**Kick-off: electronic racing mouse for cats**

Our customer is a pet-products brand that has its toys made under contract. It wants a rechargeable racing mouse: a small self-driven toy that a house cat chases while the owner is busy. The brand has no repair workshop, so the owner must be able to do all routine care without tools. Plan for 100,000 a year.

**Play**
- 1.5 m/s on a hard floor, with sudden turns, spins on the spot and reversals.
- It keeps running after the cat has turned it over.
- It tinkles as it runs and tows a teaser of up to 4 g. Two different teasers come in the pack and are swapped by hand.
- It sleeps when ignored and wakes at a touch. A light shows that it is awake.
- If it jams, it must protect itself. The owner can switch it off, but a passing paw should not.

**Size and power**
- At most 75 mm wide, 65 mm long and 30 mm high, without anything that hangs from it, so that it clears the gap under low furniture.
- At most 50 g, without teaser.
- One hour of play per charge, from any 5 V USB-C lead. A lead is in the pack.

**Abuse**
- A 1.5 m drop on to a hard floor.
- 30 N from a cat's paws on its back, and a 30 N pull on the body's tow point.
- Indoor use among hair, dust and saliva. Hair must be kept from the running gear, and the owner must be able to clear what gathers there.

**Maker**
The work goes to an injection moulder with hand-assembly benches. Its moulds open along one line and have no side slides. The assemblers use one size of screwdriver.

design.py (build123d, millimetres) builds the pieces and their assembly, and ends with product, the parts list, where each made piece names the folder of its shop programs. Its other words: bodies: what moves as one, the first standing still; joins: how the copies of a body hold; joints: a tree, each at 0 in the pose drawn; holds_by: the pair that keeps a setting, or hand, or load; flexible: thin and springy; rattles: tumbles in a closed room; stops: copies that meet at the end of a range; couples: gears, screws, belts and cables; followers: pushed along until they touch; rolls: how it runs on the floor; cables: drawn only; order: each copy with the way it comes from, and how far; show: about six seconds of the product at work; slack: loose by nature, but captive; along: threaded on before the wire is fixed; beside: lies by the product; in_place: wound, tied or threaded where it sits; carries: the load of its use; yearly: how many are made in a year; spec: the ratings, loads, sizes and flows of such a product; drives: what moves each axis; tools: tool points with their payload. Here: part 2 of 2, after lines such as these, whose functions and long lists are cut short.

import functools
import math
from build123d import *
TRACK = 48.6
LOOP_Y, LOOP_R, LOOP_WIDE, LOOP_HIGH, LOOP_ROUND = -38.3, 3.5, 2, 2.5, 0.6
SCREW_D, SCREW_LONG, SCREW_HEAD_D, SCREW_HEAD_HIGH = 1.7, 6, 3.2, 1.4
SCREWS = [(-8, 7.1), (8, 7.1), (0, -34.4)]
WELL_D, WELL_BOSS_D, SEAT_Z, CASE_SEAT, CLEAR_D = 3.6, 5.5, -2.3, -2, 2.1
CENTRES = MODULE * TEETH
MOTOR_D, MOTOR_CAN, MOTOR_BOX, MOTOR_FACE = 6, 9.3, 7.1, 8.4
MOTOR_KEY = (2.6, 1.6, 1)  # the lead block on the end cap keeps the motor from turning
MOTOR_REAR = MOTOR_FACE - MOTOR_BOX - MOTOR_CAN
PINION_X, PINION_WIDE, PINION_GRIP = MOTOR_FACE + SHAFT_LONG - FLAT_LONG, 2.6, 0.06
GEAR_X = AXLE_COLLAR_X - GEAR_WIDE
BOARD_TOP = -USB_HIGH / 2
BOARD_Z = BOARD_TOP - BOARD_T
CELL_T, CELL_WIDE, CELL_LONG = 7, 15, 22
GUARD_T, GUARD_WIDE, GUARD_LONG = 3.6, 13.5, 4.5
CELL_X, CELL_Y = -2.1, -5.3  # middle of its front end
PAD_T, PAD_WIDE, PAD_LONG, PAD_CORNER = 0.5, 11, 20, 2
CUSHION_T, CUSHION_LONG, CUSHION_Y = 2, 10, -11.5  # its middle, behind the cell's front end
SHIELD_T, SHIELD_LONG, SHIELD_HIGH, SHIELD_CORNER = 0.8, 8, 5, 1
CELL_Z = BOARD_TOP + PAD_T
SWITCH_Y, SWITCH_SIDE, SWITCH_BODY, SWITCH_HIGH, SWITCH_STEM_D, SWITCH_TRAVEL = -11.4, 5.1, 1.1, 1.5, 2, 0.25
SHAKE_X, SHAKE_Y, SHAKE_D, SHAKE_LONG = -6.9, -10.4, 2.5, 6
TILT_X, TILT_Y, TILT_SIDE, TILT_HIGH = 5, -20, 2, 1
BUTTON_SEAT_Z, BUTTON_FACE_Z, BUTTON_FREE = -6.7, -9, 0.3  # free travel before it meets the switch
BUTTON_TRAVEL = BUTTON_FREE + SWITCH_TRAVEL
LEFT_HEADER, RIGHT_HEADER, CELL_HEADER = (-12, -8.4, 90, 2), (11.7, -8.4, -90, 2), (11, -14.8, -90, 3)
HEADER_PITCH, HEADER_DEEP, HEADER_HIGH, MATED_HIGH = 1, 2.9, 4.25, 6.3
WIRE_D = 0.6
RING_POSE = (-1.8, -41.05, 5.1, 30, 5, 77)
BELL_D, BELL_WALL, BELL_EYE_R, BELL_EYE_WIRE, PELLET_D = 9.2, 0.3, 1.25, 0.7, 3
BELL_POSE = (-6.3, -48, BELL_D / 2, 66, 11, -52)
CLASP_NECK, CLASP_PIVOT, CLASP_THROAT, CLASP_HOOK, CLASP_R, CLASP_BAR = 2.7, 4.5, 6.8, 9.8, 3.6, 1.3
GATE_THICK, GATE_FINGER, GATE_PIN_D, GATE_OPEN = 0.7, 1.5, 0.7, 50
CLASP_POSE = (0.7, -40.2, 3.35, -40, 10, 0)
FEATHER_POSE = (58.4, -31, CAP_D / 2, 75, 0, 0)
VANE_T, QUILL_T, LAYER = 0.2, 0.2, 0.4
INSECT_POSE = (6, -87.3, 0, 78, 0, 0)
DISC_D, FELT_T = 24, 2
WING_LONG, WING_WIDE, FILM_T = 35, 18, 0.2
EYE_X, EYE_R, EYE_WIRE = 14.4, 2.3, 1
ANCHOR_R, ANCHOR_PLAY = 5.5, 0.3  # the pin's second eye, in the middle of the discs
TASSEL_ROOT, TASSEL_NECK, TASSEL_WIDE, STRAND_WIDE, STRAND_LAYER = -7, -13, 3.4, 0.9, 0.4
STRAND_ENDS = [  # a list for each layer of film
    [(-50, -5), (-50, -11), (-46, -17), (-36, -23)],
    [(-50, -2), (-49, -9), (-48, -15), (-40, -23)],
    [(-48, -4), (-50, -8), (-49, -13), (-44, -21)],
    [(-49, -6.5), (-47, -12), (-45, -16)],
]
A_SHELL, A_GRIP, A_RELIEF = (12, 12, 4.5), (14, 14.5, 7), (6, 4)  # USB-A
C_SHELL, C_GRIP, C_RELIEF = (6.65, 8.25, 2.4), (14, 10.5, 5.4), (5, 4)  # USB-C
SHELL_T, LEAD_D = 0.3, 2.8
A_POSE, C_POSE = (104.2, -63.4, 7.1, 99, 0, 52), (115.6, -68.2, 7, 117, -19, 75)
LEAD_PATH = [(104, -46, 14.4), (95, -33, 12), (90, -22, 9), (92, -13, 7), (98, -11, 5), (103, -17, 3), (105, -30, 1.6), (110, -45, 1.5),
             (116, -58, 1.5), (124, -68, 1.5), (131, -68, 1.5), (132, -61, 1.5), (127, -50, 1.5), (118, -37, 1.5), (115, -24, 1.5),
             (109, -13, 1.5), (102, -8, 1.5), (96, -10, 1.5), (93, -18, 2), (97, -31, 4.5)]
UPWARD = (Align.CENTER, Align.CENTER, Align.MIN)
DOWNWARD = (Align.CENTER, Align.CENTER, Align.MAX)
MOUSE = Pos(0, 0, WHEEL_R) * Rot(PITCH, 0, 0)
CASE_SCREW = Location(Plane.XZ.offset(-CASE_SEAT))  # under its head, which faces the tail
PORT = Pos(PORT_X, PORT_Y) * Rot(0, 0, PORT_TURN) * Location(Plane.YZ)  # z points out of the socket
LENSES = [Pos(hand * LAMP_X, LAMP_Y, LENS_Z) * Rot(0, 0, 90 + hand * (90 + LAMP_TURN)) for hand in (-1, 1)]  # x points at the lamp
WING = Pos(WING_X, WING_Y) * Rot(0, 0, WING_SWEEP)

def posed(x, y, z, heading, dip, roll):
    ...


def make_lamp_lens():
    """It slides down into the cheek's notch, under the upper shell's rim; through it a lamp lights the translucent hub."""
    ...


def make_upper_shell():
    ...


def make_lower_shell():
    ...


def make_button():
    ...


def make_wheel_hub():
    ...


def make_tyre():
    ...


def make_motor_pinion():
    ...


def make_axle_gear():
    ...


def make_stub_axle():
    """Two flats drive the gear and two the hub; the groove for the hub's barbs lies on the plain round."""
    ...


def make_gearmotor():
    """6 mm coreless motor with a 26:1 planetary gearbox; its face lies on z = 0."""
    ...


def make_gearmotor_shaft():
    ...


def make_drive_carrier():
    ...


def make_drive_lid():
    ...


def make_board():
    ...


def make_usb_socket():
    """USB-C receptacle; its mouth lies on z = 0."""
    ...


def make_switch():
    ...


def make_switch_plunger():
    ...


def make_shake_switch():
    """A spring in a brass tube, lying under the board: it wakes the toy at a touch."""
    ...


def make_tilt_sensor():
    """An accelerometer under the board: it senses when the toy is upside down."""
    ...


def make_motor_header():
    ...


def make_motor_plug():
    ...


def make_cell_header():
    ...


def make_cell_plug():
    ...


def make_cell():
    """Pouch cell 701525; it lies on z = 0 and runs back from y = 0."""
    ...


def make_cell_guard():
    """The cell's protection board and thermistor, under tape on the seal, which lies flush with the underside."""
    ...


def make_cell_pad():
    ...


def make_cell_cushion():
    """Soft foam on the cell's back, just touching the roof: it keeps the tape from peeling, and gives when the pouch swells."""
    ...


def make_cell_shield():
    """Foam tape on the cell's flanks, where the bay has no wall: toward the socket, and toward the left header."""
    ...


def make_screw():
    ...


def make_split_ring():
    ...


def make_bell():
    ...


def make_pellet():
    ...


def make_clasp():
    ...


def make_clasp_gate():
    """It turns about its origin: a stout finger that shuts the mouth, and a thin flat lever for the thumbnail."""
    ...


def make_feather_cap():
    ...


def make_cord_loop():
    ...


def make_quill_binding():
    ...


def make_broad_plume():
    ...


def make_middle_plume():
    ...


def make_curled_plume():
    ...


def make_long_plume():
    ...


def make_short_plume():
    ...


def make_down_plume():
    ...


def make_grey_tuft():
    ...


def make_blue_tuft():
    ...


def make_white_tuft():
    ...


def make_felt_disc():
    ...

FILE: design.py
def make_wing():
    with BuildPart() as wing:
        with BuildSketch():
            Ellipse(WING_LONG / 2, WING_WIDE / 2)
            with Locations(WING.inverse()):  # its root keeps clear of the anchor
                Circle(ANCHOR_R + EYE_WIRE / 2 + ANCHOR_PLAY, mode=Mode.SUBTRACT)
        extrude(amount=FILM_T)
    return wing.part


def make_eye_pin():
    """A tow eye and a large closed anchor eye. The discs are glued to each other through the anchor, so it can't be drawn out."""
    with BuildPart() as eye:
        Torus(EYE_R, EYE_WIRE / 2)
        with Locations(Location((-EYE_R, 0, 0), (0, 90, 0))):
            Cylinder(EYE_WIRE / 2 - 0.02, EYE_X - EYE_R - ANCHOR_R, align=DOWNWARD)
        with Locations(Location((-EYE_X, 0, 0), (0, 0, 180))):
            Torus(ANCHOR_R, EYE_WIRE / 2)
    return eye.part


def make_tassel():
    with BuildPart() as tassel:
        with Locations((TASSEL_ROOT, 0)):  # the tab between the discs
            Box(TASSEL_ROOT - TASSEL_NECK, TASSEL_WIDE, FILM_T, align=(Align.MAX, Align.CENTER, Align.MIN))
        with Locations((TASSEL_NECK, 0, -STRAND_LAYER)):
            Box(1.6, TASSEL_WIDE + 0.6, len(STRAND_ENDS) * STRAND_LAYER, align=UPWARD)
        for layer, ends in enumerate(STRAND_ENDS):
            with BuildSketch(Plane.XY.offset((layer - 1) * STRAND_LAYER + 0.1)):
                for k, (x, y) in enumerate(ends):
                    start = (TASSEL_WIDE - 0.4) * (0.5 - k / (len(ends) - 1))
                    with BuildLine():
                        Bezier((TASSEL_NECK, start), (0.6 * x, start), (x, y))
                    trace(line_width=STRAND_WIDE)
            extrude(amount=FILM_T)
    return tassel.part


# ======================================================================== charging lead
def plug_grip(grip, relief):
    long, wide, high = grip
    with BuildPart() as body:
        with BuildSketch(Plane.YZ):
            RectangleRounded(wide, high, 0.3 * high)
        extrude(amount=long)
        fillet(body.faces().filter_by(Plane.YZ).edges(), 0.5)
        with BuildSketch(Plane.YZ.offset(long)):
            Circle(relief[0] / 2)
        extrude(amount=relief[1])
    return body.part


def make_usb_a_grip():
    long, wide, high = A_SHELL
    with BuildPart() as grip:
        add(plug_grip(A_GRIP, A_RELIEF))
        Box(long - 0.2, wide - 2 * SHELL_T, high / 2 - SHELL_T, align=(Align.MAX, Align.CENTER, Align.MIN))  # contact tongue
    return grip.part


def make_usb_a_shell():
    long, wide, high = A_SHELL
    with BuildPart() as shell:
        with BuildSketch(Plane.YZ):
            RectangleRounded(wide, high, 0.4)
            Rectangle(wide - 2 * SHELL_T, high - 2 * SHELL_T, mode=Mode.SUBTRACT)
        extrude(amount=-long)
        with Locations((6.2 - long, -2.8), (6.2 - long, 2.8)):  # latch windows
            Box(2, 2.2, high, mode=Mode.SUBTRACT)
    return shell.part


def make_usb_c_grip():
    return plug_grip(C_GRIP, C_RELIEF)


def make_usb_c_shell():
    long, wide, high = C_SHELL
    with BuildPart() as shell:
        with BuildSketch(Plane.YZ):
            SlotOverall(wide, high)
            SlotOverall(wide - 2 * SHELL_T, high - 2 * SHELL_T, mode=Mode.SUBTRACT)
        extrude(amount=-long)
    return shell.part


def make_lead_cord():
    start = Plane(posed(*C_POSE) * Pos(C_GRIP[0] + C_RELIEF[1], 0, 0))
    end = Plane(posed(*A_POSE) * Pos(A_GRIP[0] + A_RELIEF[1], 0, 0))
    with BuildPart() as cord:
        with BuildLine():
            Spline(start.origin, *LEAD_PATH, end.origin, tangents=(start.x_dir, -end.x_dir), tangent_scalars=(1, 1))
        with BuildSketch(Plane(start.origin, z_dir=start.x_dir)):
            Circle(LEAD_D / 2)
        sweep()
    return cord.part


# ======================================================================== places
RIGHT, LEFT = MOUSE, MOUSE * Rot(0, 180, 0)
ON_AXLE = Location(Plane.YZ)  # z outward along the axle, x forward
ON_MOTOR = Pos(0, 0, CENTRES) * ON_AXLE
WHEEL = ON_AXLE * Pos(0, 0, TRACK / 2)
GEAR = ON_AXLE * Pos(0, 0, GEAR_X) * Rot(0, 0, 90)  # a tooth toward the motor
MOTOR = ON_MOTOR * Pos(0, 0, MOTOR_FACE)
SHAFT = MOTOR * Rot(0, 0, 90)  # a gap toward the axle
PINION = SHAFT * Pos(0, 0, PINION_X - MOTOR_FACE)
SWITCH = MOUSE * Pos(0, SWITCH_Y, BOARD_Z)
CELL = MOUSE * Pos(CELL_X, CELL_Y, CELL_Z)
SHIELDS = [CELL * Pos(x, y, SHIELD_HIGH / 2 - 0.4) * ON_AXLE for x, y in (
    (CELL_WIDE / 2, SHIELD_LONG / 2 - CELL_LONG), (-CELL_WIDE / 2 - SHIELD_T, -SHIELD_LONG / 2 - 0.6))]
CLASP, FEATHER, INSECT = posed(*CLASP_POSE), posed(*FEATHER_POSE), posed(*INSECT_POSE)


def on_board(x, y, turn, poles):
    return MOUSE * Pos(x, y, BOARD_TOP) * Rot(0, 0, turn)


def layer(n):
    return FEATHER * Pos(0, 0, (n - 3) * LAYER)


if __name__ == "__main__":
    hub, tyre, axle, gear, pinion = make_wheel_hub(), make_tyre(), make_stub_axle(), make_axle_gear(), make_motor_pinion()
    motor, shaft, screw, disc, wing = make_gearmotor(), make_gearmotor_shaft(), make_screw(), make_felt_disc(), make_wing()
    motor_header, motor_plug, lens, shield = make_motor_header(), make_motor_plug(), make_lamp_lens(), make_cell_shield()
    assembly = Compound(children=[
        MOUSE * make_lower_shell(),  # Lower shell-1
        MOUSE * make_upper_shell(),  # Upper shell-1
        *[MOUSE * place * lens for place in LENSES],  # Lamp lens
        *[MOUSE * Pos(x, y, SEAT_Z) * Rot(180, 0, 0) * screw for x, y in SCREWS],  # Screw
        MOUSE * CASE_SCREW * screw,  # Screw-4
        MOUSE * make_drive_carrier(),  # Drive carrier-1
        MOUSE * make_drive_lid(),  # Drive lid-1
        *[side * MOTOR * motor for side in (LEFT, RIGHT)],  # Gearmotor
        *[side * SHAFT * shaft for side in (LEFT, RIGHT)],  # Gearmotor shaft
        *[side * PINION * pinion for side in (LEFT, RIGHT)],  # Motor pinion
        *[side * GEAR * gear for side in (LEFT, RIGHT)],  # Axle gear
        *[side * ON_AXLE * axle for side in (LEFT, RIGHT)],  # Stub axle
        *[side * WHEEL * hub for side in (LEFT, RIGHT)],  # Wheel hub
        *[side * WHEEL * tyre for side in (LEFT, RIGHT)],  # Tyre
        MOUSE * Pos(0, 0, BOARD_Z) * make_board(),  # Board-1
        MOUSE * PORT * make_usb_socket(),  # USB socket-1
        SWITCH * make_switch(),  # Tact switch-1
        SWITCH * make_switch_plunger(),  # Switch plunger-1
        MOUSE * Pos(SHAKE_X, SHAKE_Y, BOARD_Z) * make_shake_switch(),  # Shake switch-1
        MOUSE * Pos(TILT_X, TILT_Y, BOARD_Z) * make_tilt_sensor(),  # Tilt sensor-1
        MOUSE * Pos(0, SWITCH_Y, BUTTON_SEAT_Z) * make_button(),  # Button-1
        *[on_board(*at) * motor_header for at in (LEFT_HEADER, RIGHT_HEADER)],  # Motor header
        *[on_board(*at) * motor_plug for at in (LEFT_HEADER, RIGHT_HEADER)],  # Motor plug
        on_board(*CELL_HEADER) * make_cell_header(),  # Cell header-1
        on_board(*CELL_HEADER) * make_cell_plug(),  # Cell plug-1
        CELL * Pos(0, -CELL_LONG / 2, -PAD_T) * make_cell_pad(),  # Cell pad-1
        CELL * make_cell(),  # Cell-1
        CELL * make_cell_guard(),  # Cell protection-1
        *[place * shield for place in SHIELDS],  # Cell shield
        CELL * Pos(0, CUSHION_Y, CELL_T) * make_cell_cushion(),  # Cell cushion-1
        posed(*RING_POSE) * make_split_ring(),  # Split ring-1
        posed(*BELL_POSE) * make_bell(),  # Bell-1
        Pos(*BELL_POSE[:2], BELL_WALL + PELLET_D / 2 + 0.02) * make_pellet(),  # Bell pellet-1
        CLASP * make_clasp(),  # Clasp-1
        CLASP * Pos(CLASP_PIVOT, 0, 0) * make_clasp_gate(),  # Clasp gate-1
        FEATHER * ON_AXLE * make_feather_cap(),  # Feather cap-1
        FEATHER * make_cord_loop(),  # Cord loop-1
        FEATHER * ON_AXLE * make_quill_binding(),  # Quill binding-1
        layer(0) * make_white_tuft(),  # White tuft-1
        layer(0) * make_down_plume(),  # Down plume-1
        layer(1) * make_broad_plume(),  # Broad plume-1
        layer(2) * make_middle_plume(),  # Middle plume-1
        layer(3) * make_curled_plume(),  # Curled plume-1
        layer(4) * make_long_plume(),  # Long plume-1
        layer(5) * make_short_plume(),  # Short plume-1
        layer(6) * make_grey_tuft(),  # Grey tuft-1
        layer(6) * make_blue_tuft(),  # Blue tuft-1
        *[INSECT * Pos(0, 0, z) * disc for z in (0, FELT_T + FILM_T)],  # Felt disc
        *[INSECT * Pos(0, 0, z) * Rot(roll, 0, 0) * WING * wing for z, roll in ((FELT_T, 0), (FELT_T + FILM_T, 180))],  # Wing
        INSECT * Pos(EYE_X, 0, FELT_T + FILM_T / 2) * make_eye_pin(),  # Eye pin-1
        INSECT * Pos(0, 0, FELT_T) * make_tassel(),  # Tassel-1
        make_lead_cord(),  # Lead cord-1
        posed(*A_POSE) * make_usb_a_grip(),  # USB A grip-1
        posed(*A_POSE) * make_usb_a_shell(),  # USB A shell-1
        posed(*C_POSE) * make_usb_c_grip(),  # USB C grip-1
        posed(*C_POSE) * make_usb_c_shell(),  # USB C shell-1
    ])


def spot(x, y, z, frame=MOUSE):
    return list((frame * Pos(x, y, z)).position)


def way(x, y, z, frame=MOUSE):
    return list((frame * Pos(x, y, z)).position - frame.position)


def wire(colour, *stations):
    return {"d": WIRE_D, "finish": f"{colour} plastic", "through": [["body", spot(*at), way(*along)] for at, along in stations]}


def pole(at, n):
    """Where the wire enters pole n of a plug, counted from the front."""
    x, y, _, poles = at
    return x, y + ((poles - 1) / 2 - n) * HEADER_PITCH, BOARD_TOP + MATED_HIGH


def motor_wire(at, n, colour):
    """From the lead block of the motor whose tail points to that header, round the drive case, down into the plug."""
    hand, (x, y, z) = math.copysign(1, at[0]), pole(at, n)
    start = ((hand * (MOTOR_KEY[2] - MOTOR_REAR), hand * (0.5 - n), -hand * CENTRES), (hand, 0, 0))
    if hand < 0:
        return wire(colour, start, ((x + 0.3 - n, -2.8, 5.9 + 0.3 * n), (0, -1, 0.4)), ((x, y + 2.1 + 0.8 * n, z + 2.1 + 0.8 * n), (0, -1, 0)), ((x, y, z), (0, 0, -1)))
    rise = 14.1 - 1.7 * n
    return wire(colour, start, ((rise - 0.3, -2.3, -5.6), (0.3, -1, 0)), ((rise, -4.75, -3), (0, 0, 1)), ((rise, -4.75, z + 0.5 * n), (0, 0, 1)), ((x, y, z), (0, 0, -1)))


def cell_wire(n, colour):
    x, y, z = pole(CELL_HEADER, n)
    start = (CELL_X + GUARD_WIDE / 2, CELL_Y - CELL_LONG - 1.8 + 0.7 * (1 - n), CELL_Z + GUARD_T - 0.3)
    return wire(colour, (start, (1, 0, 0)), ((7.4 + 0.8 * n, -24, 3.2), (0, 1, 0.2)), ((9.4 + 0.5 * n, y - 2.2, z + 2.5), (0.7 - 0.25 * n, 1, 0)), ((x, y, z), (0, 0, -1)))


UP, DOWN, FORWARD, SIDE = way(0, 0, 1), way(0, 0, -1), way(0, 1, 0), [1, 0, 0]
GREY, NICKEL = "#a6a6a0 plastic", "nickel"
GEARMOTOR = "planetary gear motor 6 mm, coreless, 26:1, 3.7 V 0.4 W, 1540 rpm, stall 6.7 mN m"
POUCH = "lithium polymer pouch cell 701525, 3.7 V, 0.22 Ah, with protection board and thermistor"
TACT = "tactile switch TS-1187A, 5.1 x 5.1 x 1.5, 1.6 N"
LOBSTER, JINGLE = "lobster clasp 15 mm, sprung gate", "jingle bell 9 mm"
BUNCH, LEAD = "bunch of sterilised feathers and down, 130 mm", "charging lead, USB-A plug to USB-C plug, 0.3 m, 5 V 1 A"
FEATHERS = {"Quill binding": ("#e4e4e6", 0.2), "White tuft": ("#d9dce0", 0.3), "Down plume": ("#d5d5d6", 0.1), "Broad plume": ("#d2d3d8", 0.15),
            "Middle plume": ("#d3d4cd", 0.15), "Curled plume": ("#dddcd5", 0.1), "Long plume": ("#c2d5dd", 0.15), "Short plume": ("#b9d6df", 0.15),
            "Grey tuft": ("#b3b0ab", 0.4), "Blue tuft": ("#9ad0e2", 0.2)}
LEAD_PARTS = ["Lead cord-1", "USB A grip-1", "USB A shell-1", "USB C grip-1", "USB C shell-1"]
FEATHER_PARTS = [f"{name}-1" for name in FEATHERS]
INSECT_PARTS = ["Felt disc-1", "Wing-1", "Wing-2", "Eye pin-1", "Tassel-1", "Felt disc-2"]
SIDES = ((1, "left", -1), (2, "right", 1))

product = {
    "name": "Electronic racing mouse cat toy",
    "yearly": 100000,
    "pieces": {
        "Lower shell": {"folder": "lower_shell", "material": "ABS", "finish": GREY},
        "Upper shell": {"folder": "upper_shell", "material": "ABS", "finish": GREY},
        "Lamp lens": {"folder": "lamp_lens", "material": "PC", "finish": "clear"},
        "Button": {"folder": "button", "material": "ABS", "finish": GREY},
        "Screw": {"bought": f"TAPPING {SCREW_D}x{SCREW_LONG}"},
        "Drive carrier": {"folder": "drive_carrier", "material": "acetal (POM)", "finish": "white plastic"},
        "Drive lid": {"folder": "drive_lid", "material": "acetal (POM)", "finish": "white plastic"},
        "Gearmotor": {"bought": GEARMOTOR, "material": "steel can, LCP gearbox", "finish": NICKEL, "grams": 1.25},
        "Gearmotor shaft": {"bought": GEARMOTOR, "material": "PA6", "finish": "black plastic", "grams": 0.05},
        "Motor pinion": {"folder": "motor_pinion", "material": "PA6", "finish": "#e6dcc0 plastic"},
        "Axle gear": {"folder": "axle_gear", "material": "acetal (POM)", "finish": "white plastic"},
        "Stub axle": {"folder": "stub_axle", "material": "bolt steel 23MnB4", "finish": NICKEL},
        "Wheel hub": {"folder": "wheel_hub", "material": "PC", "finish": "#c5ccd2 plastic"},
        "Tyre": {"folder": "tyre", "material": "TPU", "finish": "#5f9fc6 plastic"},  # translucent
        "Board": {"folder": "board", "material": "FR4", "finish": "green"},
        "USB socket": {"bought": "USB-C receptacle, 6 pins, top mount, 3 A", "material": "stainless steel 304", "finish": NICKEL, "grams": 0.5},
        "Tact switch": {"bought": TACT, "material": "stainless steel 304", "finish": NICKEL, "grams": 0.08},
        "Switch plunger": {"bought": TACT, "material": "brass", "finish": "brass", "grams": 0.02},
        "Shake switch": {"bought": "spring vibration sensor switch, surface mount, 6 x 2.5", "material": "brass", "finish": "brass", "grams": 0.15},
        "Tilt sensor": {"bought": "accelerometer LIS2DH12, surface mount, 2 x 2 x 1", "material": "FR4", "finish": "black plastic", "grams": 0.01},
        "Motor header": {"bought": "JST SH header BM02B-SRSS-TB, 2 poles, 1 A", "material": "PA6", "finish": "#e8e0cc plastic", "grams": 0.06},
        "Motor plug": {"bought": "JST SH plug SHR-02V-S-B, 2 poles, 1 A", "material": "PBT", "finish": "white plastic", "grams": 0.05},
        "Cell header": {"bought": "JST SH header BM03B-SRSS-TB, 3 poles, 1 A", "material": "PA6", "finish": "#e8e0cc plastic", "grams": 0.08},
        "Cell plug": {"bought": "JST SH plug SHR-03V-S-B, 3 poles, 1 A", "material": "PBT", "finish": "white plastic", "grams": 0.06},
        "Cell pad": {"folder": "cell_pad", "material": "foam", "finish": "black"},
        "Cell shield": {"folder": "cell_shield", "material": "foam", "finish": "black"},
        "Cell cushion": {"folder": "cell_cushion", "material": "foam", "finish": "black"},
        "Cell": {"bought": POUCH, "material": "foil pouch, lithium polymer", "finish": "silver foil", "grams": 5.5},
        "Cell protection": {"bought": POUCH, "material": "circuit board under polyimide tape", "finish": "yellow tape", "grams": 0.5},
        "Split ring": {"bought": "split ring 7 x 0.7", "material": "spring steel", "finish": NICKEL, "grams": 0.06},
        "Bell": {"bought": JINGLE, "material": "steel", "finish": "#6f6a68 chrome", "grams": 0.6},
        "Bell pellet": {"bought": JINGLE, "material": "steel", "finish": "steel", "grams": 0.1, "rattles": True},
        "Clasp": {"bought": LOBSTER, "material": "zinc", "finish": NICKEL, "grams": 0.4},
        "Clasp gate": {"bought": LOBSTER, "material": "steel", "finish": NICKEL, "grams": 0.1},
        "Feather cap": {"folder": "feather_cap", "material": "ABS", "finish": "white plastic"},
        "Cord loop": {"bought": "braided cord 1.8 mm, knotted", "material": "polyester cord", "finish": "white fabric", "grams": 0.15},
        **{name: {"bought": BUNCH, "material": "feather", "finish": f"{colour} fabric", "grams": grams} for name, (colour, grams) in FEATHERS.items()},
        "Felt disc": {"folder": "felt_disc", "material": "felt", "finish": "#0870a8 felt"},
        "Wing": {"folder": "wing", "material": "PET", "finish": "#e6c8bb plastic"},  # iridescent
        "Eye pin": {"bought": "double eye pin 1 x 23, eyes 5.6 and 12, both closed", "material": "steel wire", "finish": NICKEL, "grams": 0.35},
        "Tassel": {"bought": "tassel of slit iridescent film, 45 mm", "material": "PET", "finish": "#d0cfe0 plastic", "grams": 0.2, "flexible": True},
        "Lead cord": {"bought": LEAD, "material": "PVC and copper", "finish": "#dedee2 plastic", "grams": 3.6},
        "USB A grip": {"bought": LEAD, "material": "PVC", "finish": "#dedee2 plastic", "grams": 3},
        "USB A shell": {"bought": LEAD, "material": "steel", "finish": NICKEL, "grams": 0.85},
        "USB C grip": {"bought": LEAD, "material": "PVC", "finish": "#dedee2 plastic", "grams": 1.6},
        "USB C shell": {"bought": LEAD, "material": "stainless steel 304", "finish": NICKEL, "grams": 0.3},
    },
    "bodies": {
        "body": ["Lower shell-1"],
        **{f"{name} wheel": [f"Stub axle-{n}", f"Axle gear-{n}", f"Wheel hub-{n}", f"Tyre-{n}"] for n, name, _ in SIDES},
        **{f"{name} motor": [f"Gearmotor shaft-{n}", f"Motor pinion-{n}"] for n, name, _ in SIDES},
        "button": ["Button-1"],
        "plunger": ["Switch plunger-1"],
        "ring": ["Split ring-1"],
        "bell": ["Bell-1", "Bell pellet-1"],
        "clasp": ["Clasp-1"],
        "gate": ["Clasp gate-1"],
    },
    "joins": [
        ["Drive lid-1", "Drive carrier-1", "press"],  # the pegs locate it, and the screw holds it
        *[join for n, _, _ in SIDES for join in (
            [f"Motor pinion-{n}", f"Gearmotor shaft-{n}", "press"],
            [f"Axle gear-{n}", f"Stub axle-{n}", "press"],
            [f"Wheel hub-{n}", f"Stub axle-{n}", "snap"],
            [f"Tyre-{n}", f"Wheel hub-{n}", "overmould"],
            [f"Motor header-{n}", "Board-1", "solder"],
            [f"Motor plug-{n}", f"Motor header-{n}", "press"])],  # a friction lock that fingers undo
        *[[part, "Board-1", "solder"] for part in ("USB socket-1", "Tact switch-1", "Shake switch-1", "Tilt sensor-1", "Cell header-1")],
        ["Cell plug-1", "Cell header-1", "press"],  # a friction lock that fingers undo
        ["Cell pad-1", "Board-1", "glue"],
        ["Cell-1", "Cell pad-1", "glue"],
        *[[foam, "Cell-1", "glue"] for foam in ("Cell shield-1", "Cell shield-2", "Cell cushion-1")],
        ["Quill binding-1", "Feather cap-1", "glue"],
        ["Cord loop-1", "Feather cap-1", "tie"],  # not wound round the cap: its knot is too big for the hole
        *[[part, disc, "glue"] for part in ("Wing-1", "Wing-2", "Eye pin-1", "Tassel-1") for disc in ("Felt disc-1", "Felt disc-2")],
    ],
    "joints": [
        *[{"name": f"{name} wheel", "type": "hinge", "on": "body", "moves": f"{name} wheel", "at": spot(hand * TRACK / 2, 0, 0), "axis": [-1, 0, 0]} for _, name, hand in SIDES],
        *[{"name": f"{name} motor", "type": "hinge", "on": "body", "moves": f"{name} motor", "at": spot(hand * MOTOR_FACE, 0, hand * CENTRES), "axis": [-1, 0, 0]} for _, name, hand in SIDES],
        {"name": "button", "type": "slide", "on": "body", "moves": "button", "at": spot(0, SWITCH_Y, BUTTON_SEAT_Z), "axis": UP, "range": [0, BUTTON_TRAVEL]},
        {"name": "plunger", "type": "slide", "on": "body", "moves": "plunger", "at": spot(0, 0, -SWITCH_HIGH, SWITCH), "axis": UP, "range": [0, SWITCH_TRAVEL]},
        {"name": "ring", "type": "ball", "on": "body", "moves": "ring", "at": spot(-0.6 * LOOP_R, LOOP_Y - 0.8 * LOOP_R, LOOP_HIGH), "axis": [0, 0, 1], "slack": True},
        {"name": "bell", "type": "ball", "on": "ring", "moves": "bell", "at": spot(BELL_D / 2 + BELL_EYE_R, 0, 0, posed(*BELL_POSE)), "axis": way(1, 0, 0, posed(*BELL_POSE)), "slack": True},
        {"name": "clasp", "type": "ball", "on": "ring", "moves": "clasp", "at": spot(0, 0, 0, CLASP), "axis": way(1, 0, 0, CLASP), "slack": True},
        {"name": "gate", "type": "hinge", "on": "clasp", "moves": "gate", "at": spot(CLASP_PIVOT, 0, 0, CLASP), "axis": way(0, 0, -1, CLASP), "range": [0, GATE_OPEN], "holds_by": "hand"},  # its own spring shuts it
    ],
    "stops": [
        {"joint": "button", "at": 0, "between": ["Button-1", "Lower shell-1"]},
        {"joint": "button", "at": BUTTON_TRAVEL, "between": ["Button-1", "Switch plunger-1"]},
        {"joint": "plunger", "at": SWITCH_TRAVEL, "between": ["Switch plunger-1", "Tact switch-1"]},
    ],
    "followers": [{"joint": "plunger", "between": ["Switch plunger-1", "Button-1"], "toward": -1}],
    "couples": [{"follows": f"{name} motor", "drive": f"{name} wheel", "ratio": -1, "between": [f"Motor pinion-{n}", f"Axle gear-{n}"]} for n, name, _ in SIDES],
    "drives": [{"joint": f"{name} wheel", "by": [f"Gearmotor-{n}", f"Gearmotor shaft-{n}"], "rated": 0.0015, "peak": 0.006, "speed": 6600} for n, name, _ in SIDES],
    "rolls": {"along": [0, 1, 0], "wheels": [[f"{name} wheel", f"Tyre-{n}"] for n, name, _ in SIDES]},
    "tools": [{"on": "Upper shell-1", "at": spot(0, LOOP_Y - LOOP_R, LOOP_HIGH / 2), "payload_kg": 0.004}],
    "carries": [{"on": ["Upper shell-1"], "newtons": 30}],  # a cat's paws
    "beside": ["Feather cap-1", "Cord loop-1", *FEATHER_PARTS, *INSECT_PARTS, *LEAD_PARTS],
    # Rails: VBUS, 5 V 0.15 A from the USB socket, feeds only the charger. VBAT, 3.7 V 0.6 A peak from the cell, feeds all else
    # through the cell's protection and a resettable fuse that holds 0.75 A. A regulator gives the controller and the tilt sensor 3 V.
    # Each CC pin of the USB socket has a 5.1 kilohm pull-down.
    # Right wheel's motor, above the axle, 0.3 A stalled: the first DRV8837, left header, red wire in pole 2 and blue in pole 1.
    # Left wheel's motor, below the axle, the same: the second DRV8837, right header, red wire in pole 1 and blue in pole 2.
    # Cell: red, black and the thermistor's yellow wire to the three-pole header. Button, shake switch, tilt sensor and both lamps sit on the board.
    # Each bridge returns through a 0.33 ohm shunt, which the controller reads on an ADC pin of its own in every PWM pulse.
    # It ramps starts, braking and reversals at 0.7 mN m (0.07 A), under the tyres' grip and the weight of the tail, and holds
    # each motor to its rated 0.09 A. A wheel that stays at stall current for 0.3 s is held: the mouse backs off, and after
    # three tries sleeps for 30 s, whatever the shake switch says. A watchdog reset lets both bridges coast.
    # The controller lengthens the pauses to hold the average draw to 0.65 W, and reverses both motors when the toy is upside down.
    # There are no brakes or encoders. A long press on the button puts the bridges to sleep.
    "cables": [
        *[motor_wire(at, n, colour) for at in (LEFT_HEADER, RIGHT_HEADER) for n, colour in enumerate(("red", "blue"))],
        *[cell_wire(n, colour) for n, colour in enumerate(("red", "black", "yellow"))],
    ],
    "order": [
        *[step for n, name, hand in SIDES for step in (
            {"group": f"{name} axle", "steps": [{"put": [f"Stub axle-{n}"]}, {"put": [f"Axle gear-{n}"], "from": [-hand, 0, 0], "travel": 10}]},
            {"group": f"{name} gearmotor", "steps": [{"put": [f"Gearmotor-{n}", f"Gearmotor shaft-{n}"]}, {"put": [f"Motor pinion-{n}"], "from": [hand, 0, 0], "travel": 8}]},
            {"group": f"{name} gears", "steps": [{"put": [f"@{name} axle"]}, {"put": [f"@{name} gearmotor"], "from": [-hand, 0, 0], "travel": 12}]},
            {"group": f"{name} wheel", "steps": [{"put": [f"Wheel hub-{n}"]}, {"put": [f"Tyre-{n}"], "from": [hand, 0, 0], "travel": 20}]})],
        {"group": "drive", "steps": [
            {"put": ["Drive carrier-1"]},
            *[{"put": [f"@{name} gears"], "from": FORWARD, "travel": 15} for _, name, _ in SIDES],
            {"put": ["Drive lid-1"], "from": FORWARD, "travel": 15},
            {"put": ["Screw-4"], "from": way(0, -1, 0), "travel": 15}]},
        {"group": "electronics", "steps": [
            {"put": ["Board-1"]},
            {"put": ["Tact switch-1", "Switch plunger-1", "Shake switch-1", "Tilt sensor-1"], "from": DOWN, "travel": 10},
            {"put": ["USB socket-1", "Motor header-1", "Motor header-2", "Cell header-1"], "from": UP, "travel": 10}]},
        {"group": "cell", "steps": [
            {"put": ["Cell-1", "Cell protection-1"]},
            {"put": ["Cell shield-1"], "from": SIDE, "travel": 10},
            {"put": ["Cell shield-2"], "from": [-1, 0, 0], "travel": 10},
            {"put": ["Cell cushion-1"], "from": UP, "travel": 10}]},
        {"group": "feather teaser", "steps": [
            {"put": ["Feather cap-1"]},
            {"put": ["Cord loop-1"], "in_place": "threaded"},
            {"put": FEATHER_PARTS, "from": way(-1, 0, 0, FEATHER), "travel": 20}]},
        {"group": "insect teaser", "steps": [
            {"put": ["Felt disc-1"]},
            {"put": ["Eye pin-1"], "from": [0, 0, 1], "travel": 10},
            {"put": ["Wing-1", "Wing-2", "Tassel-1"], "from": [0, 0, 1], "travel": 10},
            {"put": ["Felt disc-2"], "from": [0, 0, 1], "travel": 10}]},
        {"put": ["Lower shell-1"]},
        {"put": ["Button-1", "Lamp lens-1", "Lamp lens-2"], "from": UP, "travel": 20},
        {"put": ["@drive"], "from": UP, "travel": 25},
        {"put": ["@electronics"], "from": UP, "travel": 25},
        {"put": ["Cell pad-1"], "from": UP, "travel": 20},
        {"put": ["@cell"], "from": UP, "travel": 20},
        {"put": ["Motor plug-1", "Motor plug-2", "Cell plug-1"], "from": UP, "travel": 15},
        {"put": ["Upper shell-1"], "from": UP, "travel": 25},
        {"put": ["Screw-1", "Screw-2", "Screw-3"], "from": DOWN, "travel": 18},
        *[{"put": [f"@{name} wheel"], "from": [hand, 0, 0], "travel": 20} for _, name, hand in SIDES],
        {"put": ["Bell-1", "Bell pellet-1"], "from": way(-1, 0, 0, posed(*BELL_POSE)), "travel": 15},
        {"put": ["Clasp-1", "Clasp gate-1"], "from": way(1, 0, 0, CLASP), "travel": 20},
        {"put": ["Split ring-1"], "in_place": "opened"},
        {"put": ["@feather teaser"], "from": [0, 0, 1], "travel": 30},
        {"put": ["@insect teaser"], "from": [0, 0, 1], "travel": 30},
        {"put": LEAD_PARTS, "from": [0, 0, 1], "travel": 30},
    ],
    "show": [
        {"move": {"gate": GATE_OPEN}, "seconds": 0.3},
        {"move": {"gate": 0, "button": BUTTON_TRAVEL}, "seconds": 0.4},
        {"move": {"button": 0}, "seconds": 0.3},
        {"move": {"roll": 160}, "seconds": 1.4},
        {"move": {"roll": 60}, "seconds": 1},
        {"move": {"roll": 220}, "seconds": 1.3},
        {"move": {"roll": 0}, "seconds": 1.6},
    ],
    "spec": {"grams": 40, "volts": 3.7, "watts": 0.65, "run_hours": 1, "drop_mm": 1500,  # estimates for the mouse alone
             "loads": [{"on": "Upper shell-1", "newtons": 30, "way": way(0, -1, 0), "at": spot(0, LOOP_Y - LOOP_R, LOOP_HIGH / 2)}]},  # a pull on the tow loop
}
